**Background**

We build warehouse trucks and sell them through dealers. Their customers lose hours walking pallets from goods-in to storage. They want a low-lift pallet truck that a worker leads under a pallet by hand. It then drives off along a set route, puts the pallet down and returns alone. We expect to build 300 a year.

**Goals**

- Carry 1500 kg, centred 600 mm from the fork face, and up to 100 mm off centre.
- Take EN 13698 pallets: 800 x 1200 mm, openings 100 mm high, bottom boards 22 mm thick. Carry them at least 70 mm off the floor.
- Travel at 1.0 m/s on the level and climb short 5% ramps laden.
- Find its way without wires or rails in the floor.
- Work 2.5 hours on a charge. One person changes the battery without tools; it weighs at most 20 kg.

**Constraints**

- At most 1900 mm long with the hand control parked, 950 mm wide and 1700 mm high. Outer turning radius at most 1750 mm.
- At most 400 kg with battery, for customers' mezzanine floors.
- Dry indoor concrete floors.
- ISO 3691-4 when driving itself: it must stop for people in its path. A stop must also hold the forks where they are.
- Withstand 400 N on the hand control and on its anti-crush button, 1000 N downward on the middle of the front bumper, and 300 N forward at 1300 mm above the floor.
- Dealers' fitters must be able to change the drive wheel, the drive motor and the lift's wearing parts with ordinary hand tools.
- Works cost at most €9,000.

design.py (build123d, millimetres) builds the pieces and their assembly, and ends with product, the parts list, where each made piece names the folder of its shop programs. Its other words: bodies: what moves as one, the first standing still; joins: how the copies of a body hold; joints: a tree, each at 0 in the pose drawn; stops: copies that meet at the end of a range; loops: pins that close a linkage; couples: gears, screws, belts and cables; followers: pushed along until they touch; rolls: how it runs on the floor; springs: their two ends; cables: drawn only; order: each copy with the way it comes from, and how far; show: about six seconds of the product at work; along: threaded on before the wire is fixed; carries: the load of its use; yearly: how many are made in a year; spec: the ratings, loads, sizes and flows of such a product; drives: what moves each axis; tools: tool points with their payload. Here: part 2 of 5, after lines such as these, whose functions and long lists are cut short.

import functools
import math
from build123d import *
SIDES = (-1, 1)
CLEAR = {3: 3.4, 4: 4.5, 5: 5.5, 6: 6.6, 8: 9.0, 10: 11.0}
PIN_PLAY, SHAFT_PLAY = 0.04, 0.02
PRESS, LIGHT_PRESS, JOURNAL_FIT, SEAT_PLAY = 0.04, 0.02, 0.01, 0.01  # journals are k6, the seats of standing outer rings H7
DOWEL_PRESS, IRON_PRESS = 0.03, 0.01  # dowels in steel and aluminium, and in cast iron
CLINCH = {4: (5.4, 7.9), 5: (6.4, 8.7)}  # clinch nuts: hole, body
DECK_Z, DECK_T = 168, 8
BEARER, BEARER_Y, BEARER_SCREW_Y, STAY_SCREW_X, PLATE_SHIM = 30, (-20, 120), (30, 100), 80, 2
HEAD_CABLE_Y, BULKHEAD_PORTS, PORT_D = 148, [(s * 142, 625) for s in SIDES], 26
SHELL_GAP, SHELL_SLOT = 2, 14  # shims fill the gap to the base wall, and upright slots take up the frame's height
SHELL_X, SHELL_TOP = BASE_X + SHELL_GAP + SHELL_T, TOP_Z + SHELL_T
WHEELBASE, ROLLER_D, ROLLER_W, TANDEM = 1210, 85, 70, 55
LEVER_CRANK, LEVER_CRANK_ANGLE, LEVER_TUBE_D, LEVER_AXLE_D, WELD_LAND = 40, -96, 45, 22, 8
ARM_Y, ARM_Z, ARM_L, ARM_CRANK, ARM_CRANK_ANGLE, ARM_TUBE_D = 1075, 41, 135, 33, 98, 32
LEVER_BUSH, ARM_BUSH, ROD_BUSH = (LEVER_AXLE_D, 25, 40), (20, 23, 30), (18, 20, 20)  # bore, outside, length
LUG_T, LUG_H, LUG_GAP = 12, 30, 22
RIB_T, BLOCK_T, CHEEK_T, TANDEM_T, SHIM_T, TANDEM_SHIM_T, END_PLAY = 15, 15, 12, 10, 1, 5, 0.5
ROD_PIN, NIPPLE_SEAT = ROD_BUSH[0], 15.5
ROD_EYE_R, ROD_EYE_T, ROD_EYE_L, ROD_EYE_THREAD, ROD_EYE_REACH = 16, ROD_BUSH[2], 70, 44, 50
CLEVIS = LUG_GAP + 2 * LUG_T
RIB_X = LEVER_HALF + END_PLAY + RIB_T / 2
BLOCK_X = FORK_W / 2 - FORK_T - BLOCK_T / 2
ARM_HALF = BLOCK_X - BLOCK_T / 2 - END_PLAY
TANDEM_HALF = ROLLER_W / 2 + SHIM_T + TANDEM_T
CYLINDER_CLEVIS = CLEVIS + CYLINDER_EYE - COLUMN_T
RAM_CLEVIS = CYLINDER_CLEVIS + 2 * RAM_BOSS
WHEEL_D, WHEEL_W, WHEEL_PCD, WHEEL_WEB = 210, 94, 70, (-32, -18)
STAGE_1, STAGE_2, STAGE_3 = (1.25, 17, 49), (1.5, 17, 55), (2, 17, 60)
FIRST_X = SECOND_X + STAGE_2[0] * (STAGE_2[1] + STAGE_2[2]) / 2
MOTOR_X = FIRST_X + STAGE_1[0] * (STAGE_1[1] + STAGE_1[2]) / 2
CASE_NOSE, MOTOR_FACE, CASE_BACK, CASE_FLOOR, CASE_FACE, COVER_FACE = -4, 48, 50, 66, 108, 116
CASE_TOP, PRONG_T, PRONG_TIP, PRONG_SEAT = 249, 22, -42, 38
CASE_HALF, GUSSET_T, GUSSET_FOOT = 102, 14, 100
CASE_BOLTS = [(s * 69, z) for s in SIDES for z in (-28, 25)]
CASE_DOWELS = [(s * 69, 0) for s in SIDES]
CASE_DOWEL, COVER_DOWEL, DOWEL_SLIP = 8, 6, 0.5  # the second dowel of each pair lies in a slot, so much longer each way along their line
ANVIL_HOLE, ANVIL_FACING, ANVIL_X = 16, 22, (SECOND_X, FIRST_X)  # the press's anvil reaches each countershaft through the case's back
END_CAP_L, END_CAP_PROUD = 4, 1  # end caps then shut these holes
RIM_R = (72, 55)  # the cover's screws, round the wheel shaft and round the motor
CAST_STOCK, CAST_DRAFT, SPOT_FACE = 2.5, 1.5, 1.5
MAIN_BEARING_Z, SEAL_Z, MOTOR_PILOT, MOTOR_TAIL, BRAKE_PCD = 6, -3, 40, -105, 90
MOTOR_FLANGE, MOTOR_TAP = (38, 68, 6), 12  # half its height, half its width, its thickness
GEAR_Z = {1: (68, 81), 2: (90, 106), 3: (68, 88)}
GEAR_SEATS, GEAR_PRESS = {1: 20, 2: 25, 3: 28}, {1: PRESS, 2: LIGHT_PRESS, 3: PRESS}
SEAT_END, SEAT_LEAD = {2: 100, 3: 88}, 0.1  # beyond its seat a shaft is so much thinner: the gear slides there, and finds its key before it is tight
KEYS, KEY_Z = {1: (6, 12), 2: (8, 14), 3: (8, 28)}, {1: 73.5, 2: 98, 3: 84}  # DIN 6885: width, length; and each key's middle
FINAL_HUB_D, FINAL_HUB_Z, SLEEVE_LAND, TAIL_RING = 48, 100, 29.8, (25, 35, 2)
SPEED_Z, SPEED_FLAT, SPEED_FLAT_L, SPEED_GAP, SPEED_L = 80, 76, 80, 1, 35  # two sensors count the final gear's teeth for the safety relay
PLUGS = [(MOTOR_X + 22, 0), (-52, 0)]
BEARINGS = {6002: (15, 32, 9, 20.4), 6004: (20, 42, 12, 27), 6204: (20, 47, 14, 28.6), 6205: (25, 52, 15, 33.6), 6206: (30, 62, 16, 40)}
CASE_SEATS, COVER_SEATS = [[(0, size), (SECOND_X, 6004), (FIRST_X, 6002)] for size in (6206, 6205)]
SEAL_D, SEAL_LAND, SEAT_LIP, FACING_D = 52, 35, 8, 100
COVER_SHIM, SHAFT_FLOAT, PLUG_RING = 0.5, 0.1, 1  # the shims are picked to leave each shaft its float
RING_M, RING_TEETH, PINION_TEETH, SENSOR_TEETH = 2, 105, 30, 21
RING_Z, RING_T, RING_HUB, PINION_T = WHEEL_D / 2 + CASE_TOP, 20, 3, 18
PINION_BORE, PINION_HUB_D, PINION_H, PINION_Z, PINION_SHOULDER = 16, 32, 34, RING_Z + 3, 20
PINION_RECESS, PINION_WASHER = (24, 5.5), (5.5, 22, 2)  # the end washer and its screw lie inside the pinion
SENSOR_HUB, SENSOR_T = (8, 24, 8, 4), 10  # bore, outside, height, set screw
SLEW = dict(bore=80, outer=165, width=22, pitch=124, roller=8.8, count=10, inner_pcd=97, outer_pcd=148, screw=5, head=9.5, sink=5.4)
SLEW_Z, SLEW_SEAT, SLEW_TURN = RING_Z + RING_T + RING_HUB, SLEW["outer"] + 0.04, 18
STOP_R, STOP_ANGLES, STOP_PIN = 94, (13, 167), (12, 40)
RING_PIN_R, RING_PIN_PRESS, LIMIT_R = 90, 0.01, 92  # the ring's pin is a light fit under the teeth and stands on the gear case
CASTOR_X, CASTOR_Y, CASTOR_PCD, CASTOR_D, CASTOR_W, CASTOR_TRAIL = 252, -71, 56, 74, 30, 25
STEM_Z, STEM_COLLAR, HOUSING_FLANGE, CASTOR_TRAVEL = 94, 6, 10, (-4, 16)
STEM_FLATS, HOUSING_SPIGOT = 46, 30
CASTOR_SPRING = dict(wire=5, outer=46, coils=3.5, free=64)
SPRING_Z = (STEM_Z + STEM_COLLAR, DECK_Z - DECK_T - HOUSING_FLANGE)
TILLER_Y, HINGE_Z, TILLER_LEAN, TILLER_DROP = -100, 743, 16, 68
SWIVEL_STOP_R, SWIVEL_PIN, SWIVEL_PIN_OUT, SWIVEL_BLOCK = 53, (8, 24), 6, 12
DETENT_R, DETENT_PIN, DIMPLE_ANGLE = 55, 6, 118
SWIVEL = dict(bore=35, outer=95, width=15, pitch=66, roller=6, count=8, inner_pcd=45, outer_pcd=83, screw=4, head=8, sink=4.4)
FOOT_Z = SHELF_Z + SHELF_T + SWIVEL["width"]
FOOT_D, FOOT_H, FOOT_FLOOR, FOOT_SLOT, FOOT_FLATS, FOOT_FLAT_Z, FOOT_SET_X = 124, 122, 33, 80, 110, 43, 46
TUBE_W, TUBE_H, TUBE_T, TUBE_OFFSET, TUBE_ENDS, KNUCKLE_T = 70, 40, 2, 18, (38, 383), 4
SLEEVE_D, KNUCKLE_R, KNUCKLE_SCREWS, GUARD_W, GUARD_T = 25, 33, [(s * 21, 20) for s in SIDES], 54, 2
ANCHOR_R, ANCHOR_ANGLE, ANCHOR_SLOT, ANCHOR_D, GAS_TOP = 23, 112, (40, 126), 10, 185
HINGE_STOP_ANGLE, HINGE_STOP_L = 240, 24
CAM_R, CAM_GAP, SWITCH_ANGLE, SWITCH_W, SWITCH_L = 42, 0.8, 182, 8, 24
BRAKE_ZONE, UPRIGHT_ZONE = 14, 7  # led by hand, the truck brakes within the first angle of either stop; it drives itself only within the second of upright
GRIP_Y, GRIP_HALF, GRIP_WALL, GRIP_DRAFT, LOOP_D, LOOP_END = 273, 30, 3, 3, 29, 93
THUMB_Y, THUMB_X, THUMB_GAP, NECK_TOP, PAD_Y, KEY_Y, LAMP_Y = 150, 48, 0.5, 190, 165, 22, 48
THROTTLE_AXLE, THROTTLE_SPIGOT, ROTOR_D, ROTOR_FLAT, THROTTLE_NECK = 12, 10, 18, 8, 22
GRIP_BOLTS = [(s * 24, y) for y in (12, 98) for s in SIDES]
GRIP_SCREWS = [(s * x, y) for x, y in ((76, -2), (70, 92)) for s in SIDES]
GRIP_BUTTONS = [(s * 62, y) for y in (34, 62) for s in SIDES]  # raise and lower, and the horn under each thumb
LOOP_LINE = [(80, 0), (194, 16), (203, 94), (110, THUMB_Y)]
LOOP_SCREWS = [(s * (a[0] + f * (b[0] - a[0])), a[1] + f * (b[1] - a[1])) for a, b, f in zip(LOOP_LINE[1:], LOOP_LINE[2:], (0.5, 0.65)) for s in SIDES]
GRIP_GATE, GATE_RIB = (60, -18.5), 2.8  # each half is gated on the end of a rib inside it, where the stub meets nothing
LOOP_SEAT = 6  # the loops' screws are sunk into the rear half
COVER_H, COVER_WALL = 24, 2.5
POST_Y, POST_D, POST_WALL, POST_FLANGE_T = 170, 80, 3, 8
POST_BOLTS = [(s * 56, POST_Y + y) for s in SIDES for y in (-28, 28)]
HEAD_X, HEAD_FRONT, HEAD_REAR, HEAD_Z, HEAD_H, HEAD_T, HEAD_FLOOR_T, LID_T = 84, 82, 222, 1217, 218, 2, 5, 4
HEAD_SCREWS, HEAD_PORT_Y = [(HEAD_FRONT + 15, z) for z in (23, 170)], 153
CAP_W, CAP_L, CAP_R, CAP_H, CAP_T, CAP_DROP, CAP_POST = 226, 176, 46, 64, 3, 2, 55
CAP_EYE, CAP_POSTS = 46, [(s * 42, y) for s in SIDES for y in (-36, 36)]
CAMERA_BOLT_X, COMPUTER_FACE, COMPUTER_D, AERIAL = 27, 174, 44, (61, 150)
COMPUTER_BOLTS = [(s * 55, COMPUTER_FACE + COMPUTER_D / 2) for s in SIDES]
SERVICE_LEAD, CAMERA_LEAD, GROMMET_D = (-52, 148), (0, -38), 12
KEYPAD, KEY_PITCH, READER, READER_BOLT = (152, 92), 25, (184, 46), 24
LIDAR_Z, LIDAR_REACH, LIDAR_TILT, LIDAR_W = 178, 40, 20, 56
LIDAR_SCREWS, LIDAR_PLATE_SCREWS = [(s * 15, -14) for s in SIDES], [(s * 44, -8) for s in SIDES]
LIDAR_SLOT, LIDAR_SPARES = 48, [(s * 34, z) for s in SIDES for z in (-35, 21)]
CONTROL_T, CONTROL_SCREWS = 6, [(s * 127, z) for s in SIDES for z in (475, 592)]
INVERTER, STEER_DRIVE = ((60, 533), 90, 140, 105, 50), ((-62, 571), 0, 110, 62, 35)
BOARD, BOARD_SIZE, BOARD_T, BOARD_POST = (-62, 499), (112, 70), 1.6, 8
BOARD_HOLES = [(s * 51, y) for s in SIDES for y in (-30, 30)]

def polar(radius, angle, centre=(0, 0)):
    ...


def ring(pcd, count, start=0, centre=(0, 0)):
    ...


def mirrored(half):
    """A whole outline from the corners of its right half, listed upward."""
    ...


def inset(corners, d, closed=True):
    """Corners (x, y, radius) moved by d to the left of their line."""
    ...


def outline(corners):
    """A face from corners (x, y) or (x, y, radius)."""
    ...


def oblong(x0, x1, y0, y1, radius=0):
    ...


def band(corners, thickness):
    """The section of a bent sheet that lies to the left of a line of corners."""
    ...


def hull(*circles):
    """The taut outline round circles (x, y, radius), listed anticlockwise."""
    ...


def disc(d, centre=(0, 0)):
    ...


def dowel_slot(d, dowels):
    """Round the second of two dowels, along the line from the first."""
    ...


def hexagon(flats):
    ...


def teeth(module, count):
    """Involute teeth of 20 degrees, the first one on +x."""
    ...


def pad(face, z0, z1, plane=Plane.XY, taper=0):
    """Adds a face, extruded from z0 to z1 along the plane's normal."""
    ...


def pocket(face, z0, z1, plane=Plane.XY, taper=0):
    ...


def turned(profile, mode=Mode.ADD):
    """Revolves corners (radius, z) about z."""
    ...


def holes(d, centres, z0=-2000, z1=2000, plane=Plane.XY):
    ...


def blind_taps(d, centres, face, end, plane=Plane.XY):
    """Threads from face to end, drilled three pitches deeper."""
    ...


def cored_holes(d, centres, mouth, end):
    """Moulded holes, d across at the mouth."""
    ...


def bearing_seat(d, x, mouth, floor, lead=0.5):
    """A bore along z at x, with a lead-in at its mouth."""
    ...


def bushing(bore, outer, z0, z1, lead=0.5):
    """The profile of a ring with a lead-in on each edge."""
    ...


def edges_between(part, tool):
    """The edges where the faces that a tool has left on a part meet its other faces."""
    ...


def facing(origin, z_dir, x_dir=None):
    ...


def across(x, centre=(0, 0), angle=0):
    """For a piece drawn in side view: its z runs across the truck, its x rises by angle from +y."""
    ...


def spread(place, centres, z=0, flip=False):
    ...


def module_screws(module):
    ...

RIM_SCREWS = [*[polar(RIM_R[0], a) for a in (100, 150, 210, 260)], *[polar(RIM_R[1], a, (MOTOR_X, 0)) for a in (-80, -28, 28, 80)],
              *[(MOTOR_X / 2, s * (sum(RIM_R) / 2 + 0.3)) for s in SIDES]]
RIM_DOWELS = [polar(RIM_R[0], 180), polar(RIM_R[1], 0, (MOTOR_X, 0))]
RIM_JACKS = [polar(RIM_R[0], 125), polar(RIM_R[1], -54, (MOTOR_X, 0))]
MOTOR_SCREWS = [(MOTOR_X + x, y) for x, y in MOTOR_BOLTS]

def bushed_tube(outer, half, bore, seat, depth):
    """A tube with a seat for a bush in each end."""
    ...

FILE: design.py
def make_rod_eye():
    with BuildPart() as eye:
        Sphere(ROD_EYE_R)
        turned([(0, 0), (8, 0), (8, ROD_EYE_L - 1.2), (6.8, ROD_EYE_L), (0, ROD_EYE_L)])
        for s in SIDES:
            pocket(disc(2 * ROD_EYE_R), s * ROD_EYE_T / 2, s * ROD_EYE_R, Plane.YZ)
        holes(ROD_BUSH[1], [(0, 0)], plane=Plane.YZ)
        pocket(disc(ROD_EYE_R), -NIPPLE_SEAT, -ROD_EYE_R)
        holes(6, [(0, 0)], -ROD_EYE_R, 0)  # for the grease nipple
    return eye.part


def make_arm_tube():
    return bushed_tube(ARM_TUBE_D, ARM_HALF, 21, *ARM_BUSH[1:])


def saddle(down):
    """Cuts a plate to sit astride the arm's tube and end level with it, 25 over the floor: clear of a pallet's 22 mm bottom board."""
    r, turn = ARM_TUBE_D / 2, Rot(0, 0, down + 90)
    holes(ARM_TUBE_D + 0.3, [(0, 0)])
    pocket(turn * outline(mirrored([(ARM_L, -2 * r), (ARM_L, -r - 3), (r, -r), (0, 0)])), -LUG_T, LUG_T)


def make_arm_cheek():
    """The head of the rod's pin passes over its back."""
    with BuildPart() as cheek:
        pad(hull((0, 0, 21), (ARM_L, 0, 19), (30, 6, 24)), -CHEEK_T / 2, CHEEK_T / 2)
        saddle(-90)
        holes(20, [(ARM_L, 0)])
    return cheek.part


def make_arm_ear():
    with BuildPart() as ear:
        pad(hull((3, 0, 26), (ARM_CRANK, 0, ROD_EYE_R)), -LUG_T / 2, LUG_T / 2)
        saddle(-90 - ARM_CRANK_ANGLE)
        holes(ROD_PIN, [(ARM_CRANK, 0)])
    return ear.part


def make_tandem_plate():
    with BuildPart() as plate:
        pad(hull((-TANDEM, 0, 18), (0, -1, 21), (TANDEM, 0, 18), (0, 1, 21)), -TANDEM_T / 2, TANDEM_T / 2)
        holes(20, [(s * TANDEM, 0) for s in SIDES])
        holes(23, [(0, 0)])
    return plate.part


def spacer(bore, outer, length):
    with BuildPart() as sleeve:
        turned(bushing(bore, outer, 0, length))
    return sleeve.part


def make_roller_spacer():
    return spacer(20.5, 27, ROLLER_W - 2 * BEARINGS[6204][2])


# DIN 471, by shaft: groove diameter and width; the ring's thickness and width; its lugs' height, width, hole and gap
CIRCLIPS = {18: (17, 1.3, 1.2, 2.4, 3.9, 4, 2, 3.6), 20: (19, 1.3, 1.2, 2.6, 4, 4, 2, 3.6),
            22: (21, 1.3, 1.2, 2.8, 4.2, 4, 2, 3.6), 28: (26.6, 1.6, 1.5, 3.2, 4.7, 4, 2, 4.2)}
CLIP_PLAY, CLIP_EDGE, ROLLER_CLIP_EDGE, PIN_SEAT = 0.7, 2, 1.5, 8


def headed_pin(d, grip, knurled=True, rim=3, edge=CLIP_EDGE):
    """The head stands on z = 0, with a knurled press seat under it; the circlip's groove lies beyond the grip."""
    r, (groove, width, *_) = (d - PIN_PLAY) / 2, CIRCLIPS[d]
    seat = [((d + PRESS) / 2, 0), ((d + PRESS) / 2, 1 - PIN_SEAT), (r, -PIN_SEAT)] if knurled else [(r, 0)]
    start, end = -grip - CLIP_PLAY, -grip - CLIP_PLAY - width - edge
    with BuildPart() as pin:
        turned([(0, 3.5), (d / 2 + rim - 0.5, 3.5), (d / 2 + rim, 3), (d / 2 + rim, 0), *seat, (r, start),
                (groove / 2, start), (groove / 2, start - width), (r, start - width), (r, end + 0.5), (r - 0.5, end), (0, end)])
    return pin.part


def make_link_pin():
    return headed_pin(20, CLEVIS)


def make_cylinder_pin():
    return headed_pin(20, CYLINDER_CLEVIS)


def make_ram_pin():
    """It slides in by hand, and a set screw in each lug keeps it from turning."""
    return headed_pin(20, RAM_CLEVIS, knurled=False)


def make_rod_pin():
    return headed_pin(ROD_PIN, CLEVIS, rim=2)


def make_arm_pin():
    return headed_pin(20, 2 * BLOCK_X + BLOCK_T)


def make_tandem_pin():
    return headed_pin(20, 2 * ARM_HALF)


def make_roller_axle():
    """Both its ends swing in between the arm's cheeks."""
    return headed_pin(20, 2 * TANDEM_HALF, edge=ROLLER_CLIP_EDGE)


LEVER_GRIP = 2 * RIB_X + RIB_T


def make_lever_axle():
    """Plain bar with a circlip at each end; a set screw in each rib keeps it from turning."""
    r, (groove, width, *_) = (LEVER_AXLE_D - PIN_PLAY) / 2, CIRCLIPS[LEVER_AXLE_D]
    start = LEVER_GRIP / 2 + CLIP_PLAY
    end = start + width + CLIP_EDGE
    half = [(r, start), (groove / 2, start), (groove / 2, start + width), (r, start + width), (r, end - 0.5), (r - 0.5, end), (0, end)]
    with BuildPart() as axle:
        turned([(x, -z) for x, z in half[::-1]] + half)
    return axle.part


# ---------------------------------------------------------------- drive unit and steering

def gear_room(grow):
    """The pear-shaped outline round the gears, grow outside the line of the cover's screws."""
    return hull((0, 0, RIM_R[0] + grow), (MOTOR_X, 0, RIM_R[1] + grow))


def motor_flange(grow=0, x=0):
    high, wide, _ = MOTOR_FLANGE
    return oblong(x - high - grow, x + high + grow, -wide - grow, wide + grow, 8)


@functools.cache
def gear_case_casting():
    """A gusset outside each prong carries the wheel's tilting moment down to the walls of the gear room."""
    top, under = CASE_TOP + CAST_STOCK + 2, CASE_TOP - PRONG_T - CAST_STOCK - 2
    side = [(-82, 82, 81.5), (20, 82, 40), (GUSSET_FOOT - 10, CASE_HALF, 40), (top, CASE_HALF, 6)]
    with BuildPart() as gussets:
        for s in SIDES:
            pad(oblong(GUSSET_FOOT, top, s * (CASE_HALF - GUSSET_T), s * CASE_HALF, 6), CASE_BACK, PRONG_TIP, taper=CAST_DRAFT)
            pad(oblong(GUSSET_FOOT, top, s * (CASE_HALF - GUSSET_T - 3), s * CASE_HALF, 6), CASE_BACK, CASE_BACK - 4, taper=45)  # its root
        pocket(outline([(GUSSET_FOOT, CASE_BACK), (GUSSET_FOOT, PRONG_TIP), (under + 3, PRONG_TIP)]), -2 * CASE_HALF, 2 * CASE_HALF, Plane.XZ)
    with BuildPart() as casting:
        pad(outline([(x, -y, r) for x, y, r in side] + side[::-1]), CASE_BACK, CASE_FLOOR, taper=CAST_DRAFT)
        pad(gear_room(7), CASE_FLOOR, CASE_FACE + CAST_STOCK, taper=CAST_DRAFT)
        pocket(gear_room(-7), CASE_FLOOR, CASE_FACE + CAST_STOCK, taper=-CAST_DRAFT)
        for s in SIDES:
            pad(oblong(under, top, s * 36, s * CASE_HALF, 6), CASE_BACK, PRONG_TIP, taper=CAST_DRAFT)
            pad(oblong(under - 3, top, s * 33, s * CASE_HALF, 9), CASE_BACK, CASE_BACK - 4, taper=45)  # the prong's root
        pad(disc(84), CASE_BACK, CASE_NOSE - CAST_STOCK, taper=2)
        pad(motor_flange(0, MOTOR_X), CASE_BACK, MOTOR_FACE - CAST_STOCK, taper=5)
        for end in (CASE_FLOOR, CASE_NOSE - CAST_STOCK):
            pocket(disc(44), CASE_BACK, end, taper=-2)
        ledge, floor, back = casting.faces().filter_by(Axis.Z).filter_by_position(Axis.Z, CASE_BACK - 1, CASE_FLOOR + 1).sort_by(SortBy.AREA)
        fillet([e for root in (floor.outer_wire(), *ledge.inner_wires(), *back.inner_wires()) for e in root.edges()], 2)
        add(gussets.part)
    return casting.part


def make_gear_case():
    """The motor is screwed on from outside, on liquid gasket."""
    top, seat, reach = Plane.YZ, CASE_TOP - PRONG_T, CASE_HALF - GUSSET_T - 0.5
    with BuildPart() as case:
        add(gear_case_casting())
        pocket(oblong(-100, 300, -110, 110), CASE_FACE, CASE_FACE + 5)
        pocket(oblong(CASE_TOP, 300, -110, 110), -100, 100)
        pocket(hull(*[(seat - 9, s * (reach - 9), 9) for s in SIDES]), -100, PRONG_SEAT)
        holes(FACING_D, [(0, 0)], -20, CASE_NOSE)
        pocket(motor_flange(3, MOTOR_X), 40, MOTOR_FACE)
        bearing_seat(SEAL_D, 0, CASE_NOSE, CASE_FLOOR)
        for x, size in CASE_SEATS:
            bearing_seat(BEARINGS[size][1] + SEAT_PLAY, x, CASE_FLOOR, CASE_FLOOR - BEARINGS[size][2] if x else MAIN_BEARING_Z)
            holes(BEARINGS[size][1] - SEAT_LIP, [(x, 0)], CASE_FLOOR - BEARINGS[size][2] - 1, CASE_FLOOR)
        holes(ANVIL_FACING, [(FIRST_X, 0)], MOTOR_FACE - CAST_STOCK, CASE_BACK)  # takes the edge of the motor's pad out of the drill's way
        for x in ANVIL_X:
            bearing_seat(ANVIL_HOLE, x, CASE_BACK, CASE_FLOOR)
        bearing_seat(MOTOR_PILOT, MOTOR_X, MOTOR_FACE, CASE_FLOOR)
        blind_taps(6, MOTOR_SCREWS, MOTOR_FACE, MOTOR_FACE + MOTOR_TAP)
        blind_taps(6, RIM_SCREWS, CASE_FACE, CASE_FACE - 16)
        holes(COVER_DOWEL - IRON_PRESS, RIM_DOWELS, CASE_FACE - 14, CASE_FACE)
        holes(CLEAR[10], CASE_BOLTS, 220, 260, top)
        holes(CASE_DOWEL, CASE_DOWELS[:1], 220, 260, top)
        pocket(dowel_slot(CASE_DOWEL, CASE_DOWELS), 220, 260, top)
        for s in SIDES:
            pocket(oblong(-SPEED_FLAT_L / 2, SPEED_FLAT_L / 2, s * SPEED_FLAT, s * CASE_HALF), CASE_FLOOR + 3, CASE_FACE)
        holes(8, [(0, SPEED_Z)], plane=Plane.XZ)
    return case.part


@functools.cache
def gear_cover_casting():
    top = COVER_FACE + SPOT_FACE
    with BuildPart() as casting:
        pad(gear_room(7), CASE_FACE - CAST_STOCK, top, taper=CAST_DRAFT)
        pad(oblong(0, FIRST_X, -5, 5), COVER_FACE, COVER_FACE + 5, taper=5)
        for x, size in COVER_SEATS:
            _, outer, width, _ = BEARINGS[size]
            pad(disc(outer + 14, (x, 0)), COVER_FACE, CASE_FACE + width + 7, taper=5)
        fillet([e for e in casting.edges().filter_by_position(Axis.Z, top - 0.1, top + 0.1) if abs(e.center().Y) < 45 and -45 < e.center().X < 180], 2)
    return casting.part


def make_gear_cover():
    """It closes on liquid gasket; the gears run in semi-fluid grease."""
    with BuildPart() as cover:
        add(gear_cover_casting())
        pocket(oblong(-100, 300, -100, 100), CASE_FACE - 5, CASE_FACE)
        for x, size in COVER_SEATS:
            _, outer, width, _ = BEARINGS[size]
            floor = CASE_FACE + width + SHAFT_FLOAT + COVER_SHIM
            bearing_seat(outer + SEAT_PLAY, x, CASE_FACE, floor)
            holes(outer - SEAT_LIP, [(x, 0)], CASE_FACE, floor + 1)
        holes(CLEAR[6], RIM_SCREWS)
        holes(COVER_DOWEL, RIM_DOWELS[:1])
        pocket(dowel_slot(COVER_DOWEL, RIM_DOWELS), CASE_FACE, COVER_FACE + 5)
        holes(6, RIM_JACKS)  # two of its own screws jack it off
        holes(10, PLUGS)
        holes(18, RIM_SCREWS + RIM_JACKS + PLUGS, COVER_FACE, COVER_FACE + 5)
    return cover.part


KEY_SIZES = {5: (5, 3, 2.3), 6: (6, 3.5, 2.8), 8: (7, 4, 3.3)}  # DIN 6885, by width: height, depth in the shaft, depth in the hub


def key_seat(stage):
    return facing((GEAR_SEATS[stage] / 2 - KEY_SIZES[KEYS[stage][0]][1], 0, KEY_Z[stage]), (1, 0, 0), (0, 0, 1))


def key_outline(stage):
    width, length = KEYS[stage]
    return hull(((width - length) / 2, 0, width / 2), ((length - width) / 2, 0, width / 2))


def make_wheel_shaft():
    """It steps down from the main bearing to the tail, so that nothing is forced over another's seat."""
    web, (groove, width, *_), clip = WHEEL_WEB[1], CIRCLIPS[GEAR_SEATS[3]], FINAL_HUB_Z
    seat, lead, land, journal, shoulder = GEAR_SEATS[3] / 2, (GEAR_SEATS[3] - SEAT_LEAD) / 2, SLEEVE_LAND / 2, MAIN_BEARING_Z + BEARINGS[6206][2], CASE_FACE - TAIL_RING[2]
    main, tail, end = (BEARINGS[6206][0] + JOURNAL_FIT) / 2, (BEARINGS[6205][0] + JOURNAL_FIT) / 2, CASE_FACE + BEARINGS[6205][2]
    with BuildPart() as shaft:
        turned([(0, web - 9), (19, web - 9), (19.98, web - 8), (19.98, web), (44, web), (45, web + 1), (45, web + 11), (44, web + 12), (SEAL_LAND / 2, web + 12),
                (SEAL_LAND / 2, MAIN_BEARING_Z - 1), (16.8, MAIN_BEARING_Z), (main, MAIN_BEARING_Z), (main, journal - 1), (land, journal), (land, GEAR_Z[3][0] - 1),
                (seat, GEAR_Z[3][0] - 1), (seat, SEAT_END[3]), (lead, SEAT_END[3] + 1), (lead, clip), (groove / 2, clip), (groove / 2, clip + width),
                (lead, clip + width), (lead, shoulder - 0.3), (lead - 0.3, shoulder), (tail, shoulder), (tail, end - 1), (tail - 1, end), (0, end)])
        holes(10, ring(WHEEL_PCD, 5))
        pocket(key_outline(3), 0, 10, Plane(key_seat(3)))
    return shaft.part


def make_wheel_sleeve():
    return spacer(30, 38, GEAR_Z[3][0] - MAIN_BEARING_Z - BEARINGS[6206][2])


def countershaft(stage, pinion, size, span):
    """The shaft that carries the wheel of a stage, with the next stage's pinion cut on it."""
    journal, _, width, _ = BEARINGS[size]
    r, seat, low, high = (journal + JOURNAL_FIT) / 2, GEAR_SEATS[stage] / 2, CASE_FLOOR - width, CASE_FACE + width
    lead = seat - SEAT_LEAD / 2 * (stage in SEAT_END)
    step = [(seat, SEAT_END[stage]), (lead, SEAT_END[stage] + 1)] if stage in SEAT_END else []
    with BuildPart() as shaft:
        turned([(0, low), (r - 0.7, low), (r, low + 0.7), (r, CASE_FLOOR), (seat - 0.5, CASE_FLOOR), (seat, CASE_FLOOR + 0.5), *step, (lead, CASE_FACE - 0.5),
                (lead - 0.5, CASE_FACE), (r, CASE_FACE), (r, high - 0.7), (r - 0.7, high), (0, high)])
        pad(teeth(*pinion[:2]), *span)
        pocket(key_outline(stage), 0, 10, Plane(key_seat(stage)))
    return shaft.part


TEETH_Z = {2: (GEAR_Z[1][1], CASE_FACE - 2), 3: (CASE_FLOOR + 2, GEAR_Z[2][0])}


def make_first_shaft():
    return countershaft(1, STAGE_2, 6002, TEETH_Z[2])


def make_second_shaft():
    return countershaft(2, STAGE_3, 6004, TEETH_Z[3])


def gear_bore(d, low, high, key=None):
    turned([(0, low), (d / 2 + 0.5, low), (d / 2, low + 0.5), (d / 2, high - 0.5), (d / 2 + 0.5, high), (0, high)], Mode.SUBTRACT)
    if key:
        pocket(oblong(0, round(d) / 2 + KEY_SIZES[key][2], -key / 2, key / 2), low, high)


def stage_wheel(stage, gearing):
    with BuildPart() as gear:
        pad(teeth(gearing[0], gearing[2]), *GEAR_Z[stage])
        gear_bore(GEAR_SEATS[stage] - GEAR_PRESS[stage], *GEAR_Z[stage], KEYS[stage][0])
    return gear.part


def make_first_gear():
    return stage_wheel(1, STAGE_1)


def make_second_gear():
    return stage_wheel(2, STAGE_2)


def make_final_gear():
    with BuildPart() as gear:
        pad(teeth(STAGE_3[0], STAGE_3[2]), *GEAR_Z[3])
        pad(disc(FINAL_HUB_D), GEAR_Z[3][1], FINAL_HUB_Z)
        gear_bore(GEAR_SEATS[3] - GEAR_PRESS[3], GEAR_Z[3][0], FINAL_HUB_Z, KEYS[3][0])
    return gear.part


def make_steering_pinion():
    """A screw and washer in the end of the keyed shaft draw it up against the shaft's shoulder."""
    with BuildPart() as pinion:
        pad(teeth(RING_M, PINION_TEETH), 0, PINION_T)
        pad(disc(PINION_HUB_D), PINION_T, PINION_H)
        holes(PINION_RECESS[0], [(0, 0)], 0, PINION_RECESS[1])
        gear_bore(PINION_BORE, PINION_RECESS[1], PINION_H, key=5)
    return pinion.part


SENSOR_SCREW = facing((0, SENSOR_HUB[1] / 2, PINION_T + SENSOR_HUB[2] / 2), (0, 1, 0))


def make_sensor_pinion():
    """A set screw holds it on the flat of its shaft."""
    bore, outer, height, screw = SENSOR_HUB
    with BuildPart() as pinion:
        pad(teeth(RING_M, SENSOR_TEETH), PINION_T - SENSOR_T, PINION_T)
        pad(disc(outer), PINION_T, PINION_T + height)
        gear_bore(bore, PINION_T - SENSOR_T, PINION_T + height)
        holes(screw, [(0, 0)], -outer / 2, 1, Plane(SENSOR_SCREW))
    return pinion.part


def make_steering_ring():
    hub, pilot, screws = RING_T + RING_HUB, SLEW["bore"] / 2 - 0.01, ring(SLEW["inner_pcd"], SLEW["count"], SLEW_TURN)
    with BuildPart() as gear:
        pad(teeth(RING_M, RING_TEETH), 0, RING_T)
        turned([(0, RING_T), (56, RING_T), (56, hub), (pilot, hub), (pilot, hub + 7), (pilot - 1, hub + 8), (0, hub + 8)])
        turned([(0, 0), (33, 0), (30, 3), (30, hub + 6), (32, hub + 8), (0, hub + 8)], Mode.SUBTRACT)  # the motor's cables pass here
        holes(CLEAR[5], screws)
        holes(10, screws, 0, 6)
        holes(10, [(z, y) for y, z in CASE_BOLTS])
        holes(CASE_DOWEL - DOWEL_PRESS, [(z, y) for y, z in CASE_DOWELS])
        holes(STOP_PIN[0] - RING_PIN_PRESS, [(0, -RING_PIN_R)])
    return gear.part


# ---------------------------------------------------------------- castors

def make_castor_housing():
    low, spigot, top = STEM_Z + STEM_COLLAR + CASTOR_TRAVEL[1] - (DECK_Z - DECK_T), HOUSING_SPIGOT / 2, DECK_T - 1
    with BuildPart() as housing:
        turned([(12, low), (16, low), (17, low + 1), (17, -HOUSING_FLANGE), (36.5, -HOUSING_FLANGE), (37, 0.5 - HOUSING_FLANGE), (37, -0.5), (36.5, 0),
                (spigot, 0), (spigot, top - 1), (spigot - 1, top), (12, top), (11.5, top - 0.5), (11.5, low + 0.5)])
        holes(8, ring(CASTOR_PCD, 6))
    return housing.part


STEM_SHOULDER = DECK_Z - CASTOR_TRAVEL[0] - STEM_Z
STEM_THREAD, STEM_RELIEF, STEM_TAP = 20, 4, 22


def castor_stem_blank():
    r, top = (20 - PIN_PLAY) / 2, STEM_SHOULDER + STEM_THREAD
    with BuildPart() as stem:
        turned([(0, 0), (24, 0), (25, 1), (25, STEM_COLLAR - 0.5), (24.5, STEM_COLLAR), (r, STEM_COLLAR), (r, STEM_SHOULDER - 0.7), (r - 0.7, STEM_SHOULDER),
                (4.7, STEM_SHOULDER), (4.7, STEM_SHOULDER + STEM_RELIEF), (6, STEM_SHOULDER + STEM_RELIEF), (6, top - 1.2), (4.8, top), (0, top)])
        blind_taps(12, [(0, 0)], 0, STEM_TAP)
    return stem.part


def make_castor_stem():
    """A spanner holds its flats while the castor and the nut are tightened."""
    with BuildPart() as stem:
        add(castor_stem_blank())
        for s in SIDES:
            pocket(oblong(-STEM_FLATS, STEM_FLATS, s * STEM_FLATS / 2, s * STEM_FLATS), 0, STEM_COLLAR)
    return stem.part


def make_castor_spring():
    outer = CASTOR_SPRING["outer"]
    with BuildPart() as spring:
        pad(disc(outer) - disc(outer - 2 * CASTOR_SPRING["wire"]), 0, SPRING_Z[1] - SPRING_Z[0])
    return spring.part


# ---------------------------------------------------------------- tiller

FOOT_SPIGOT, FOOT_BORE, FOOT_HINGE = 56, 18, (0, HINGE_Z - FOOT_Z)
FOOT_ANCHOR, FOOT_STOP = [polar(ANCHOR_R, 90 + TILLER_LEAN + angle, FOOT_HINGE) for angle in (ANCHOR_ANGLE, HINGE_STOP_ANGLE)]

FOOT_SET_SCREWS = [(FOOT_HINGE, 16), (FOOT_ANCHOR, ANCHOR_D)]
FOOT_SWITCHES = [across(s * (FOOT_SLOT - SWITCH_W) / 2, FOOT_HINGE, 90 + TILLER_LEAN + SWITCH_ANGLE) * Pos(CAM_R + CAM_GAP, 0) for s in SIDES]
SWITCH_SCREWS, SWITCH_HOLE = [(8, 0), (17, 0)], 4.5  # the holes let each switch be set to its gap with a feeler gauge
SWITCH_SEATS = [seat for s, place in zip(SIDES, FOOT_SWITCHES) for seat in spread(place, SWITCH_SCREWS, s * (FOOT_FLATS - FOOT_SLOT + SWITCH_W) / 2, s < 0)]
FOOT_RELIEF, DIMPLE = 2, DETENT_PIN / 2 / math.tan(math.radians(DIMPLE_ANGLE / 2))


def tiller_foot_blank():
    r, pilot = FOOT_D / 2, SWIVEL["bore"] / 2 - 0.01
    with BuildPart() as blank:
        turned([(0, -FOOT_SPIGOT), (12, -FOOT_SPIGOT), (12.47, 0.5 - FOOT_SPIGOT), (12.47, -13), (pilot - 0.7, -13), (pilot, -12.3), (pilot, 0), (29, 0),
                (29, FOOT_RELIEF), (r - 1, FOOT_RELIEF), (r, FOOT_RELIEF + 1), (r, FOOT_H, 12), (0, FOOT_H)])
    return blank.part


def make_tiller_foot():
    r, screws = FOOT_D / 2, ring(SWIVEL["inner_pcd"], SWIVEL["count"], 22.5)
    with BuildPart() as foot:
        add(tiller_foot_blank())
        holes(FOOT_BORE, [(0, 0)])  # the tiller's cable passes here
        pocket(oblong(-FOOT_SLOT / 2, FOOT_SLOT / 2, -r - 1, r + 1), FOOT_FLOOR, FOOT_H)
        for s in SIDES:
            pocket(oblong(s * FOOT_FLATS / 2, s * (r + 1), -r, r), FOOT_FLAT_Z, FOOT_H)
        holes(16, [FOOT_HINGE], plane=Plane.YZ)
        holes(ANCHOR_D, [FOOT_ANCHOR], plane=Plane.YZ)
        holes(ANCHOR_D - DOWEL_PRESS, [FOOT_STOP], plane=Plane.YZ)
        for (y, z), _ in FOOT_SET_SCREWS:
            holes(6, [(FOOT_SET_X, y)], z, FOOT_H)
        holes(SWITCH_HOLE, SWITCH_SCREWS, plane=Plane(FOOT_SWITCHES[0]))
        with Locations((0, DETENT_R, FOOT_RELIEF + DIMPLE / 2)):  # the detent's pin rests here when the tiller is straight
            Cone(DETENT_PIN / 2, 0, DIMPLE, mode=Mode.SUBTRACT)
        holes(CLEAR[4], screws)
        holes(8, screws, FOOT_FLOOR - 5, FOOT_FLOOR)
        holes(SWIVEL_PIN[0] - DOWEL_PRESS, [(0, -SWIVEL_STOP_R)], 0, FOOT_FLOOR)
    return foot.part


def make_hinge_pin():
    r, half = (16 - PIN_PLAY) / 2, FOOT_FLATS / 2
    with BuildPart() as pin:
        turned([(0, -half), (r - 1, -half), (r, 1 - half), (r, half - 1), (r - 1, half), (0, half)])
    return pin.part


def make_hinge_sleeve():
    return bushed_tube(SLEEVE_D, FOOT_SLOT / 2 - END_PLAY, 17, 18, 20)


def arc_slot(first, last):
    with BuildSketch() as slot:
        SlotArc(Edge.make_three_point_arc(*[polar(ANCHOR_R, angle) for angle in (first, (first + last) / 2, last)]), ANCHOR_D + 0.4)
    return slot.sketch.face()


KNUCKLE_WEB = TUBE_OFFSET + TUBE_H / 2 + KNUCKLE_T


def make_knuckle():
    """The rear slots end on the stop pins. The left lobe covers its switch in the tiller's driving range, the right lobe only when it is upright.

    The front slots run on past upright: before the stop pins go in, the tiller leans back until the gas spring is slack, and its pin slides in by hand.
    """
    x, lobes = TUBE_W / 2 + KNUCKLE_T, ((BRAKE_ZONE, TILLER_DROP - BRAKE_ZONE), (-UPRIGHT_ZONE, UPRIGHT_ZONE))
    cheek = hull((0, 0, KNUCKLE_R), (58, 4, 6)) + oblong(-2, 64, 4, KNUCKLE_WEB)
    with BuildPart() as knuckle:
        pad(band(mirrored([(x, -CAM_R), (x, KNUCKLE_WEB, 2 * KNUCKLE_T)]), KNUCKLE_T), -70, 50, Plane.XZ)
        extrude(Plane.YZ * cheek, x + 1, both=True, mode=Mode.INTERSECT)
        for s, drops in zip(SIDES, lobes):
            pad(disc(2 * CAM_R) & outline([(0, 0), *[polar(2 * CAM_R, SWITCH_ANGLE - drop) for drop in drops]]), s * TUBE_W / 2, s * x, Plane.YZ)
        holes(SLEEVE_D + 0.3, [(0, 0)], plane=Plane.YZ)
        pocket(arc_slot(*ANCHOR_SLOT), -x, x, Plane.YZ)
        pocket(arc_slot(HINGE_STOP_ANGLE - TILLER_DROP, HINGE_STOP_ANGLE), -x, x, Plane.YZ)
        holes(5, KNUCKLE_SCREWS)
    return knuckle.part


def make_knuckle_guard():
    """It keeps fingers from the gas spring's eye; z = 0 lies on the knuckle."""
    with BuildPart() as guard:
        pad(band([(28, GUARD_T), (-26, GUARD_T, 3 * GUARD_T), (-26, -20)], GUARD_T), -GUARD_W / 2, GUARD_W / 2, Plane.YZ)
        holes(CLEAR[5], KNUCKLE_SCREWS)
    return guard.part


def make_tiller_arm():
    section = oblong(-TUBE_W / 2, TUBE_W / 2, -TUBE_H / 2, TUBE_H / 2, 5) - oblong(TUBE_T - TUBE_W / 2, TUBE_W / 2 - TUBE_T, TUBE_T - TUBE_H / 2, TUBE_H / 2 - TUBE_T, 3)
    with BuildPart() as arm:
        pad(section, -TUBE_ENDS[1], -TUBE_ENDS[0], Plane.XZ)
        holes(ANCHOR_D, [(GAS_TOP, 0)], plane=Plane.YZ)
        holes(CLEAR[4], [(x, GRIP_Y + y) for x, y in GRIP_BOLTS])
        holes(14, [(0, GRIP_Y + KEY_Y)], 0, TUBE_H)  # the key switch's leads
    return arm.part


@functools.cache
def grip_form(d):
    """One half of the tiller head with its loops, d under its outer face."""
    core = mirrored([(98, -24, 14), (90, 112, 14), (41, 112, 4), (41, NECK_TOP, 12)])
    with BuildLine() as path:
        FilletPolyline(*LOOP_LINE, (LOOP_END + d, THUMB_Y), radius=34)
    with BuildPart() as loop:
        sweep(Plane(path.wire() @ 0, z_dir=path.wire() % 0, x_dir=(0, 0, -1)) * disc(LOOP_D - 2 * d), path.wire())
        split(bisect_by=Plane.XY)
        end = [(0, 0), (LOOP_END + d, 0), polar(LOOP_D, 90 - GRIP_DRAFT, (LOOP_END + d, 0))]  # the mould shuts on this face, round the throttle's axle
        pocket(outline(end), -THUMB_Y - LOOP_D, LOOP_D - THUMB_Y, Plane.XZ)
    with BuildPart() as form:
        pad(outline(inset(core, d)), 0, GRIP_HALF - d, taper=GRIP_DRAFT)
        fillet(form.edges().group_by(Axis.Z)[-1], 8 - d)
        add([loop.part, loop.part.mirror(Plane.YZ)])
    return form.part


def loop_recesses():
    with BuildPart() as recesses:
        for centre in LOOP_SCREWS:
            pad(disc(8.6, centre), LOOP_SEAT, LOOP_D / 2 + 1, taper=-1)
    return recesses.part


def grip_shell(front):
    inner = GRIP_HALF - GRIP_WALL
    with BuildPart() as room:
        add(grip_form(GRIP_WALL))
        pocket(hull(*[(GRIP_GATE[0], GRIP_GATE[1] - back, GATE_RIB / 2) for back in (0, 2 * GRIP_WALL)]), 0, inner, taper=-0.5)
    with BuildPart() as shell:
        add(grip_form(0))
        add(room.part, mode=Mode.SUBTRACT)
        for centre in GRIP_BOLTS:
            pad(disc(10, centre), inner, TUBE_H / 2, taper=1)
        for centre in GRIP_SCREWS:
            pad(disc(10, centre), inner, 0, taper=1)
        for centre in LOOP_SCREWS:
            pad(disc(9 if front else 13, centre), LOOP_D / 2 - GRIP_WALL + 0.5, 0, taper=1)
        cored_holes(4.8, GRIP_BOLTS, TUBE_H / 2, GRIP_HALF)
        pocket(outline(mirrored([(TUBE_W / 2 + 0.6, 0), (TUBE_W / 2 + 0.2, TUBE_H / 2 + 0.2)])), 15, 30, Plane.XZ)
        holes(THROTTLE_NECK + 0.2, [(THUMB_Y, 0)], -THUMB_X, THUMB_X, Plane.YZ)
        holes(THROTTLE_SPIGOT + 0.2, [(THUMB_Y, 0)], -LOOP_END - 5, LOOP_END + 5, Plane.YZ)
        holes(14.2, [(0, 0)], -NECK_TOP - 1, 6 - NECK_TOP, Plane.XZ)
        if front:
            cored_holes(3.3, GRIP_SCREWS, 0, inner)
            cored_holes(3.3, LOOP_SCREWS, 0, LOOP_D / 2 - GRIP_WALL)
            holes(26, [(0, KEY_Y)])
            holes(14, [(0, LAMP_Y)])
        else:
            cored_holes(5.2, GRIP_SCREWS, 0, GRIP_HALF)
            cored_holes(4.8, LOOP_SCREWS, 0, LOOP_SEAT)
            add(loop_recesses(), mode=Mode.SUBTRACT)
            holes(16.2, GRIP_BUTTONS)
    return shell.part


def make_front_grip():
    return grip_shell(True)


def make_rear_grip():
    return grip_shell(False)


@functools.cache
def switch_cover_form(d):
    with BuildPart() as form:
        pad(outline(inset(mirrored([(61, -5, 16), (51, 130, 16)]), d)), 0, COVER_H - d, taper=8)
        fillet(form.edges().group_by(Axis.Z)[-1], 7 - d)
    return form.part


def make_switch_cover():
    with BuildPart() as cover:
        add(switch_cover_form(0))
        add(switch_cover_form(COVER_WALL), mode=Mode.SUBTRACT)
        for centre in GRIP_BOLTS:
            pad(disc(9, centre), COVER_H - COVER_WALL, 0, taper=1)
        cored_holes(3.3, GRIP_BOLTS, 0, COVER_H - COVER_WALL)
        holes(19.2, [(0, KEY_Y)])
        holes(8.2, [(0, LAMP_Y)])
    return cover.part


PAD_H, PLUNGER_SEAT, PAD_BOSS, BELLY_TRAVEL = 63, (38, 50), 6.5, 5
PAD_SCREW_Z, PAD_ACCESS = sum(PLUNGER_SEAT) / 2, 7  # a cross screw from the rear holds the pad on the plunger


@functools.cache
def belly_pad_form(d):
    with BuildPart() as form:
        pad(oblong(d - 47, 47 - d, -50, 50), 0, PAD_H + 1, taper=2)
        extrude(Plane.YZ * outline(inset(mirrored([(38.5, -10), (35, PAD_H, 31)]), d)), 50, both=True, mode=Mode.INTERSECT)
        fillet([e for e in form.edges() if abs(e.center().X) > 30 and e.center().Z > 1], 11 - d)
    return form.part


def belly_pad_moulding():
    landing = NECK_TOP - PAD_Y + BELLY_TRAVEL
    with BuildPart() as cap:
        add(belly_pad_form(0))
        add(belly_pad_form(COVER_WALL), mode=Mode.SUBTRACT)
        pad(disc(2 * PAD_BOSS) + oblong(-3, 3, 0, PAD_BOSS), PAD_H - 2, PLUNGER_SEAT[0], taper=0.6)
        cored_holes(8.3, [(0, 0)], *PLUNGER_SEAT)
        pocket(disc(6.5), PLUNGER_SEAT[1], PAD_H - COVER_WALL, taper=1)
        for s in SIDES:  # two posts land on the grip's neck, and spare the switch a hard push
            pad(disc(10, (s * 22, 0)), PAD_H - 2, landing, taper=0.6)
            cored_holes(6.4, [(s * 22, 0)], landing, PAD_H - COVER_WALL)
    return cap.part


def make_belly_pad():
    with BuildPart() as cap:
        add(belly_pad_moulding())
        holes(CLEAR[3], [(0, PAD_SCREW_Z)], 0, -10, Plane.XZ)
        holes(PAD_ACCESS, [(0, PAD_SCREW_Z)], -20, -50, Plane.XZ)
    return cap.part


THUMB_L, PADDLE_ROOT = LOOP_END - THUMB_X - THUMB_GAP, 1.5


@functools.cache
def thumb_lever_form():
    with BuildPart() as form:
        turned([(0, 0), (28, 0), (27.5, 8), (22, 18), (20, THUMB_L, 5), (0, THUMB_L)])
        pad(oblong(-35, 35, -1.9, 1.9, 1.5), 0, THUMB_L - 8, taper=1)  # the two paddles
        fillet([e for e in form.edges(Select.NEW) if e.center().Z > 1], PADDLE_ROOT)
    return form.part


def make_thumb_lever():
    with BuildPart() as lever:
        add(thumb_lever_form())
        turned([(11.5, 0), (25.5, 0), (25, 7.4), (19.5, 17.4), (17.6, THUMB_L - 2.5, 2.5), (12, THUMB_L - 2.5, 1)], Mode.SUBTRACT)
        seat = disc(ROTOR_D + 0.15) & oblong(-ROTOR_D, ROTOR_FLAT + 0.08, -ROTOR_D, ROTOR_D)  # keyed on the rotor's flat, between its shoulder and the grip's loop
        pocket(seat, THUMB_L, THUMB_L - 3)
        pocket(seat, THUMB_L - 3, 0, taper=-0.55)
    return lever.part


# ---------------------------------------------------------------- post and navigation head

def make_post_flange():
    with BuildPart() as flange:
        pad(oblong(-70, 70, POST_Y - 44, POST_Y + 44, 10), 0, POST_FLANGE_T)
        holes(PORT_D, [(0, HEAD_CABLE_Y)])
        holes(CLEAR[8], POST_BOLTS)
    return flange.part


def make_post():
    with BuildPart() as post:
        pad(disc(POST_D) - disc(POST_D - 2 * POST_WALL), 0, HEAD_Z - SHELL_TOP - POST_FLANGE_T)
    return post.part


def make_head_floor():
    x = HEAD_X - HEAD_T
    with BuildPart() as floor:
        pad(outline(mirrored([(x - 2.5, HEAD_FRONT + 2.5, 3), (x - 2.5, HEAD_FRONT + 28), (x, HEAD_FRONT + 28), (x, HEAD_REAR - HEAD_T, 3)])), 0, HEAD_FLOOR_T)
        holes(32, [(0, HEAD_PORT_Y)])
        holes(CLEAR[5], COMPUTER_BOLTS)
        holes(10, [AERIAL])
        holes(GROMMET_D, [SERVICE_LEAD])
    return floor.part


def make_head_box():
    with BuildPart() as box:
        pad(band(mirrored([(HEAD_X, HEAD_FRONT + 3), (HEAD_X, HEAD_REAR, 2 * HEAD_T)]), HEAD_T), 0, HEAD_H)
        holes(CLEAR[4], HEAD_SCREWS, plane=Plane.YZ)
        holes(14, [KEYPAD], 0, 100, Plane.YZ)
        holes(10, [READER], -100, 0, Plane.YZ)
        holes(CLEAR[4], [(READER[0], READER[1] + s * READER_BOLT) for s in SIDES], -100, 0, Plane.YZ)
    return box.part


def make_head_front():
    with BuildPart() as front:
        pad(band(mirrored([(HEAD_X - HEAD_T, HEAD_FRONT + 26), (HEAD_X - HEAD_T, HEAD_FRONT, 2 * HEAD_T)]), -HEAD_T), 0, HEAD_H - 1)
        holes(CLINCH[4][0], HEAD_SCREWS, plane=Plane.YZ)
        holes(CLINCH[4][0], [(x, LIDAR_Z + z) for x, z in LIDAR_SCREWS + LIDAR_PLATE_SCREWS], plane=Plane.XZ)
        holes(GROMMET_D, [(0, LIDAR_Z)], plane=Plane.XZ)
    return front.part


def make_head_lid():
    with BuildPart() as lid:
        pad(oblong(6 - CAP_W / 2, CAP_W / 2 - 6, 6 - CAP_L / 2, CAP_L / 2 - 6, CAP_R - 6), 0, LID_T)
        holes(4, CAP_POSTS + [(s * CAMERA_BOLT_X, 0) for s in SIDES])
        holes(GROMMET_D, [CAMERA_LEAD])
    return lid.part


@functools.cache
def cap_form(d):
    """The cap's solid form, d under its outer face: rim, sloping side, crown, and the scoop under its brow. It runs on below the trim line."""
    plan = lambda grow: oblong(-CAP_W / 2 - grow, CAP_W / 2 + grow, -CAP_L / 2 - grow, CAP_L / 2 + grow, CAP_R + grow)
    side = inset([(1, -12), (-1, 9), (-5, 14), (-15, CAP_H - 10), (-40, CAP_H - 10)], d, closed=False)[:-1]
    crown, rise = d / math.cos(math.radians(40)) - d * math.tan(math.radians(40)), 20
    with BuildPart() as scoop:
        pad(oblong(-42 - 0.6 * d, 42 + 0.6 * d, -CAP_L, 0.6 * d - 64, 14 + 0.6 * d), 38 - d, CAP_H + 5, taper=-28)
        fillet(scoop.edges().group_by(Axis.Z)[0], 4 + d)
    with BuildPart() as top:
        pad(oblong(crown - 77, 77 - crown, crown - 66, 66 - crown, 38 - crown), CAP_H - rise - d, CAP_H - d, taper=40)
        fillet(top.edges().group_by(Axis.Z)[-1], 8 - d)
    with BuildPart() as form:
        loft([Plane.XY.offset(z) * plan(grow) for grow, z, _ in side], ruled=True)
        fillet(form.edges().group_by(Axis.Z)[-1], 22 - d)
        add(scoop.part, mode=Mode.SUBTRACT)
        fillet(edges_between(form.part, scoop.part), 5 - d)
        add(top.part - scoop.part)
    return form.part


def make_cap():
    with BuildPart() as cap:
        add(cap_form(0))
        add(cap_form(CAP_T), mode=Mode.SUBTRACT)
        split(bisect_by=Plane.XY)
        holes(CAP_EYE, [(0, 0)])  # the camera looks up through here
        holes(5, CAP_POSTS)
    return cap.part


def make_lidar_plate():
    with BuildPart() as plate:
        pad(oblong(-52, 52, -42, 28, 4), 0, HEAD_T)
        holes(CLEAR[4], LIDAR_SCREWS + LIDAR_SPARES)
        for x, z in LIDAR_PLATE_SCREWS:
            pocket(hull(*[(x, z + s * LIDAR_SLOT / 2, CLEAR[4] / 2) for s in SIDES]), 0, HEAD_T)
        holes(GROMMET_D, [(0, 0)])
    return plate.part


def make_lidar_bracket():
    x = LIDAR_W / 2 + HEAD_T
    with BuildPart() as bracket:
        pad(band(mirrored([(x, LIDAR_REACH + 12), (x, 0, 2 * HEAD_T)]), -HEAD_T), -14, 22, Plane.XZ)
        extrude(Plane.YZ * outline([(-22, 0), (14, 0), (14, 14), (10, LIDAR_REACH + 10, 8), (-12, LIDAR_REACH + 10, 8), (-22, 14)]), x + 1, both=True, mode=Mode.INTERSECT)
        holes(CLEAR[4], LIDAR_SCREWS)
        holes(GROMMET_D, [(0, 0)])
        holes(CLEAR[4], [(0, LIDAR_REACH)], plane=Plane.YZ)
    return bracket.part


# ---------------------------------------------------------------- electrics

def make_control_plate():
    with BuildPart() as plate:
        pad(oblong(-137, 137, 460, 606, 5), 0, CONTROL_T)
        holes(CLEAR[6], CONTROL_SCREWS)
        holes(4, module_screws(INVERTER) + module_screws(STEER_DRIVE))
        holes(3, [(BOARD[0] + x, BOARD[1] + y) for x, y in BOARD_HOLES])
    return plate.part


def make_vehicle_board():
    with BuildPart() as board:
        pad(oblong(-BOARD_SIZE[0] / 2, BOARD_SIZE[0] / 2, -BOARD_SIZE[1] / 2, BOARD_SIZE[1] / 2), 0, BOARD_T)
        holes(3.2, BOARD_HOLES)
    return board.part


# ---------------------------------------------------------------- standard parts

CAP_HEADS = {3: (5.5, 2.5), 4: (7, 3), 5: (8.5, 4), 6: (10, 5), 8: (13, 6), 10: (16, 8)}  # ISO 4762: head, key
BUTTON_HEADS = {3: (5.7, 1.65, 2), 4: (7.6, 2.2, 2.5), 5: (9.5, 2.75, 3), 6: (10.5, 3.3, 4), 8: (14, 4.4, 5)}  # ISO 7380: head, height, key


def shank(d, length):
    return [(0, -length), (0.4 * d, -length), (d / 2, 0.1 * d - length), (d / 2, 0)]


@functools.cache
def cap_screw(d, length):
    head, key = CAP_HEADS[d]
    with BuildPart() as screw:
        turned(shank(d, length) + [(head / 2, 0), (head / 2, 0.9 * d), (head / 2 - 0.1 * d, d), (0, d)])
        pocket(hexagon(key), d / 2, d)
    return screw.part


@functools.cache
def button_screw(d, length):
    head, height, key = BUTTON_HEADS[d]
    with BuildPart() as screw:
        turned(shank(d, length) + [(head / 2, 0), (head / 2, 0.2 * height), (0.37 * head, 0.76 * height), (0.68 * key, height), (0, height)])
        pocket(hexagon(key), 0.35 * height, height)
    return screw.part


@functools.cache
def tapping_screw(length):
    with BuildPart() as screw:
        turned([(0, -length), (0.4, -length), (2.1, 3.4 - length), (2.1, 0), (4, 0), (4, 2), (2.6, 3.5), (0, 3.5)])
        for turn in (0, 90):
            pocket(Rot(0, 0, turn) * oblong(-2, 2, -0.45, 0.45), 1.5, 3.5)
    return screw.part


def set_screw(d, length):
    with BuildPart() as screw:
        turned(shank(d, length) + [(0, 0)])
        pocket(hexagon(d / 2), -0.65 * d, 0)
    return screw.part


def dowel(d, length):
    with BuildPart() as pin:
        turned([(0, 0), (0.4 * d, 0), (d / 2, 0.1 * d), (d / 2, length - 0.1 * d), (0.4 * d, length), (0, length)])
    return pin.part


def hardened_dowel(d, length):
    """ISO 8734; the lead-in is at z = 0."""
    lead = 0.2 * d
    with BuildPart() as pin:
        turned([(0, 0), (d / 2 - lead * math.tan(math.radians(15)), 0), (d / 2, lead), (d / 2, length, 0.08 * d), (0, length)])
    return pin.part


def slotted_pin(d, length):
    with BuildPart() as pin:
        turned([(0.3 * d, 0), (0.4 * d, 0), (d / 2, 0.22 * d), (d / 2, length - 0.22 * d), (0.4 * d, length), (0.3 * d, length)])
        pocket(oblong(-0.06 * d, 0.06 * d, 0, d), 0, length)
    return pin.part


def clinch_nut(d):
    hole, body = CLINCH[d]
    with BuildPart() as part:
        turned([(d / 2, -0.9), (hole / 2, -0.9), (hole / 2, 0), (body / 2, 0), (body / 2, 2), (d / 2, 2)])
    return part.part


def nut(d, flats, height):
    with BuildPart() as part:
        pad(hexagon(flats) - disc(d), 0, height)
    return part.part


def plain_ring(bore, outer, height):
    with BuildPart() as part:
        pad(disc(outer) - disc(bore), 0, height)
    return part.part


def ball_row(size, gap=0):
    """The balls are drawn as one ridge on the inner ring, which runs in the outer ring's groove"""
    width, race = BEARINGS[size][2:]
    r, middle, half = race / 2 + gap, width / 2, 2 + gap
    return [(r, middle - half), (r + 1, middle - half), (r + 1, middle + half), (r, middle + half)]


def bearing_inner(size):
    bore, _, width, race = BEARINGS[size]
    with BuildPart() as part:
        turned([(bore / 2, 0), (race / 2, 0), *ball_row(size), (race / 2, width), (bore / 2, width)])
    return part.part


def bearing_outer(size):
    _, outer, width, race = BEARINGS[size]
    lip = outer / 2 - (race - BEARINGS[size][0]) / 2
    with BuildPart() as part:
        turned([(race / 2 + 0.1, 0.3), (lip, 0.3), (lip, 0), (outer / 2, 0), (outer / 2, width), (lip, width), (lip, width - 0.3), (race / 2 + 0.1, width - 0.3),
                *ball_row(size, 0.1)[::-1]])
    return part.part


def crossed_inner(size):
    p, h, width = size["pitch"] / 2, size["roller"] * 0.707, size["width"]
    c, r, lead = width / 2, size["bore"] / 2, width * 0.05
    with BuildPart() as part:  # the row of rollers is drawn as one ridge
        turned([(r, lead), (r + lead, 0), (p - 0.25, 0), (p - 0.25, c - h), (p, c - h), (p + h, c), (p, c + h), (p - 0.25, c + h), (p - 0.25, width),
                (r + lead, width), (r, width - lead)])
        holes(size["screw"], ring(size["inner_pcd"], size["count"]))
    return part.part


def crossed_outer(size):
    p, h, width = size["pitch"] / 2 + 0.25, size["roller"] * 0.707, size["width"]
    c, r, lead, screws = width / 2, size["outer"] / 2, width * 0.05, ring(size["outer_pcd"], size["count"])
    with BuildPart() as part:
        turned([(p, 0), (r - lead, 0), (r, lead), (r, width - lead), (r - lead, width), (p, width), (p, c + h), (p + h, c), (p, c - h)])
        holes(CLEAR[size["screw"]], screws)
        holes(size["head"], screws, width - size["sink"], width)
    return part.part


def circlip(d):
    groove, _, thick, wide, lug, lug_w, hole, gap = CIRCLIPS[d]
    r, x = groove / 2, (gap + lug_w) / 2
    with BuildPart() as clip:
        with BuildSketch() as flat:
            with Locations((0, 0.2 * wide)):
                Circle(r + 0.8 * wide)
            with Locations((-x, -0.6 * r), (x, -0.6 * r)):
                Rectangle(lug_w, r + lug, align=(Align.CENTER, Align.MAX))
            Circle(r + lug, mode=Mode.INTERSECT)
            Circle(r, mode=Mode.SUBTRACT)
            Rectangle(gap, r + 2 * lug, align=(Align.CENTER, Align.MAX), mode=Mode.SUBTRACT)
            fillet(flat.vertices(), 0.15 * wide)
        extrude(amount=thick)
        holes(hole, [(s * x, -math.sqrt((r + lug - hole) ** 2 - x ** 2)) for s in SIDES])
    return clip.part


def parallel_key(stage):
    with BuildPart() as key:
        pad(key_outline(stage), 0, KEY_SIZES[KEYS[stage][0]][0])
    return key.part


def lip_seal():
    with BuildPart() as seal:
        turned([(17.5, 5), (17.5, 4), (19, 0), (26, 0), (26, 7), (24.5, 7), (24.5, 1.8), (20.5, 1.8), (20.5, 6), (18.5, 6)])
    return seal.part


def end_cap():
    """A steel cup in rubber, with its closed face on z = 0. Its rim is 0.2 over the bore, and is drawn as it lies when pressed in"""
    r = ANVIL_HOLE / 2
    with BuildPart() as cap:
        turned([(0, 0), (r, 0, 0.4), (r, END_CAP_L - 0.6), (r - 0.3, END_CAP_L), (r - 1.2, END_CAP_L), (r - 1.2, 1.2), (0, 1.2)])
    return cap.part


def grommet(panel, d=GROMMET_D):
    bore, r, rim = d / 2 - 2.5, d / 2, d / 2 + 2
    with BuildPart() as part:
        turned([(bore, -2), (r - 0.5, -2), (r + 1, 0), (r, 0), (r, panel), (rim, panel), (rim, panel + 2, 1.5), (bore, panel + 2)])
    return part.part


def sealing_ring():
    with BuildPart() as part:
        turned(bushing(10.2, 14, 0, PLUG_RING, lead=0.1))
    return part.part


def cover_shim(bore, size):
    return plain_ring(bore, BEARINGS[size][1] - 0.1, COVER_SHIM)


def screw_plug():
    with BuildPart() as plug:
        turned(shank(10, 8) + [(7, 0), (7, 3), (0, 3)])
        pocket(hexagon(5), -2, 3)
    return plug.part


def standoff(d, flats, length, stud):
    with BuildPart() as post:
        pad(hexagon(flats), 0, length)
        pad(disc(d), -stud, 0)
        holes(d, [(0, 0)], max(length - 10, 1.5), length)
    return post.part


def thumb_screw():
    with BuildPart() as screw:
        turned(shank(6, 16) + [(6, 0), (6, 12), (9, 14), (9, 24, 3), (0, 24)])
    return screw.part


def eye_bolt():
    with BuildPart() as bolt:
        turned(shank(8, 13) + [(10, 0), (10, 3), (7, 6), (0, 6)])
        with Locations(Plane.XZ.shift_origin((0, 0, 18))):
            Torus(14, 4)
    return bolt.part


def slotted_shim():
    with BuildPart() as shim:
        pad(oblong(-15, 15, -20, 15, 2), 0, SHELL_GAP)
        pocket(hull((0, 0, 4.5), (0, 20, 4.5)), 0, SHELL_GAP)
    return shim.part


def plate_shim():
    with BuildPart() as shim:
        pad(oblong(-12.5, 12.5, -12.5, 12.5, 2), 0, PLATE_SHIM)
        pocket(hull((0, 0, CLEAR[10] / 2), (0, 15, CLEAR[10] / 2)), 0, PLATE_SHIM)
    return shim.part


def rod_bush():
    with BuildPart() as bush:
        pad(disc(ROD_BUSH[1]) - disc(ROD_PIN), -ROD_EYE_T / 2, ROD_EYE_T / 2)
        holes(4, [(0, 0)], -ROD_BUSH[1], 0, Plane.YZ)  # the grease hole
    return bush.part


GREASE_NIPPLE_D = 6  # thread, major diameter
GREASE_NIPPLE_DEEP = 5.5  # length of the thread
GREASE_NIPPLE_AF = 7  # hexagon, across flats
GREASE_NIPPLE_BODY = 3  # height of the hexagon
GREASE_NIPPLE_ANGLE = 0  # the head's lean from the thread's axis
GREASE_NIPPLE_Z = 3  # height at which the head's axis leaves the thread's
GREASE_NIPPLE_OUT = 0  # along the head's axis to its foot
GREASE_NIPPLE_HEAD = 6.5  # diameter of the head's bead, which the coupler grips
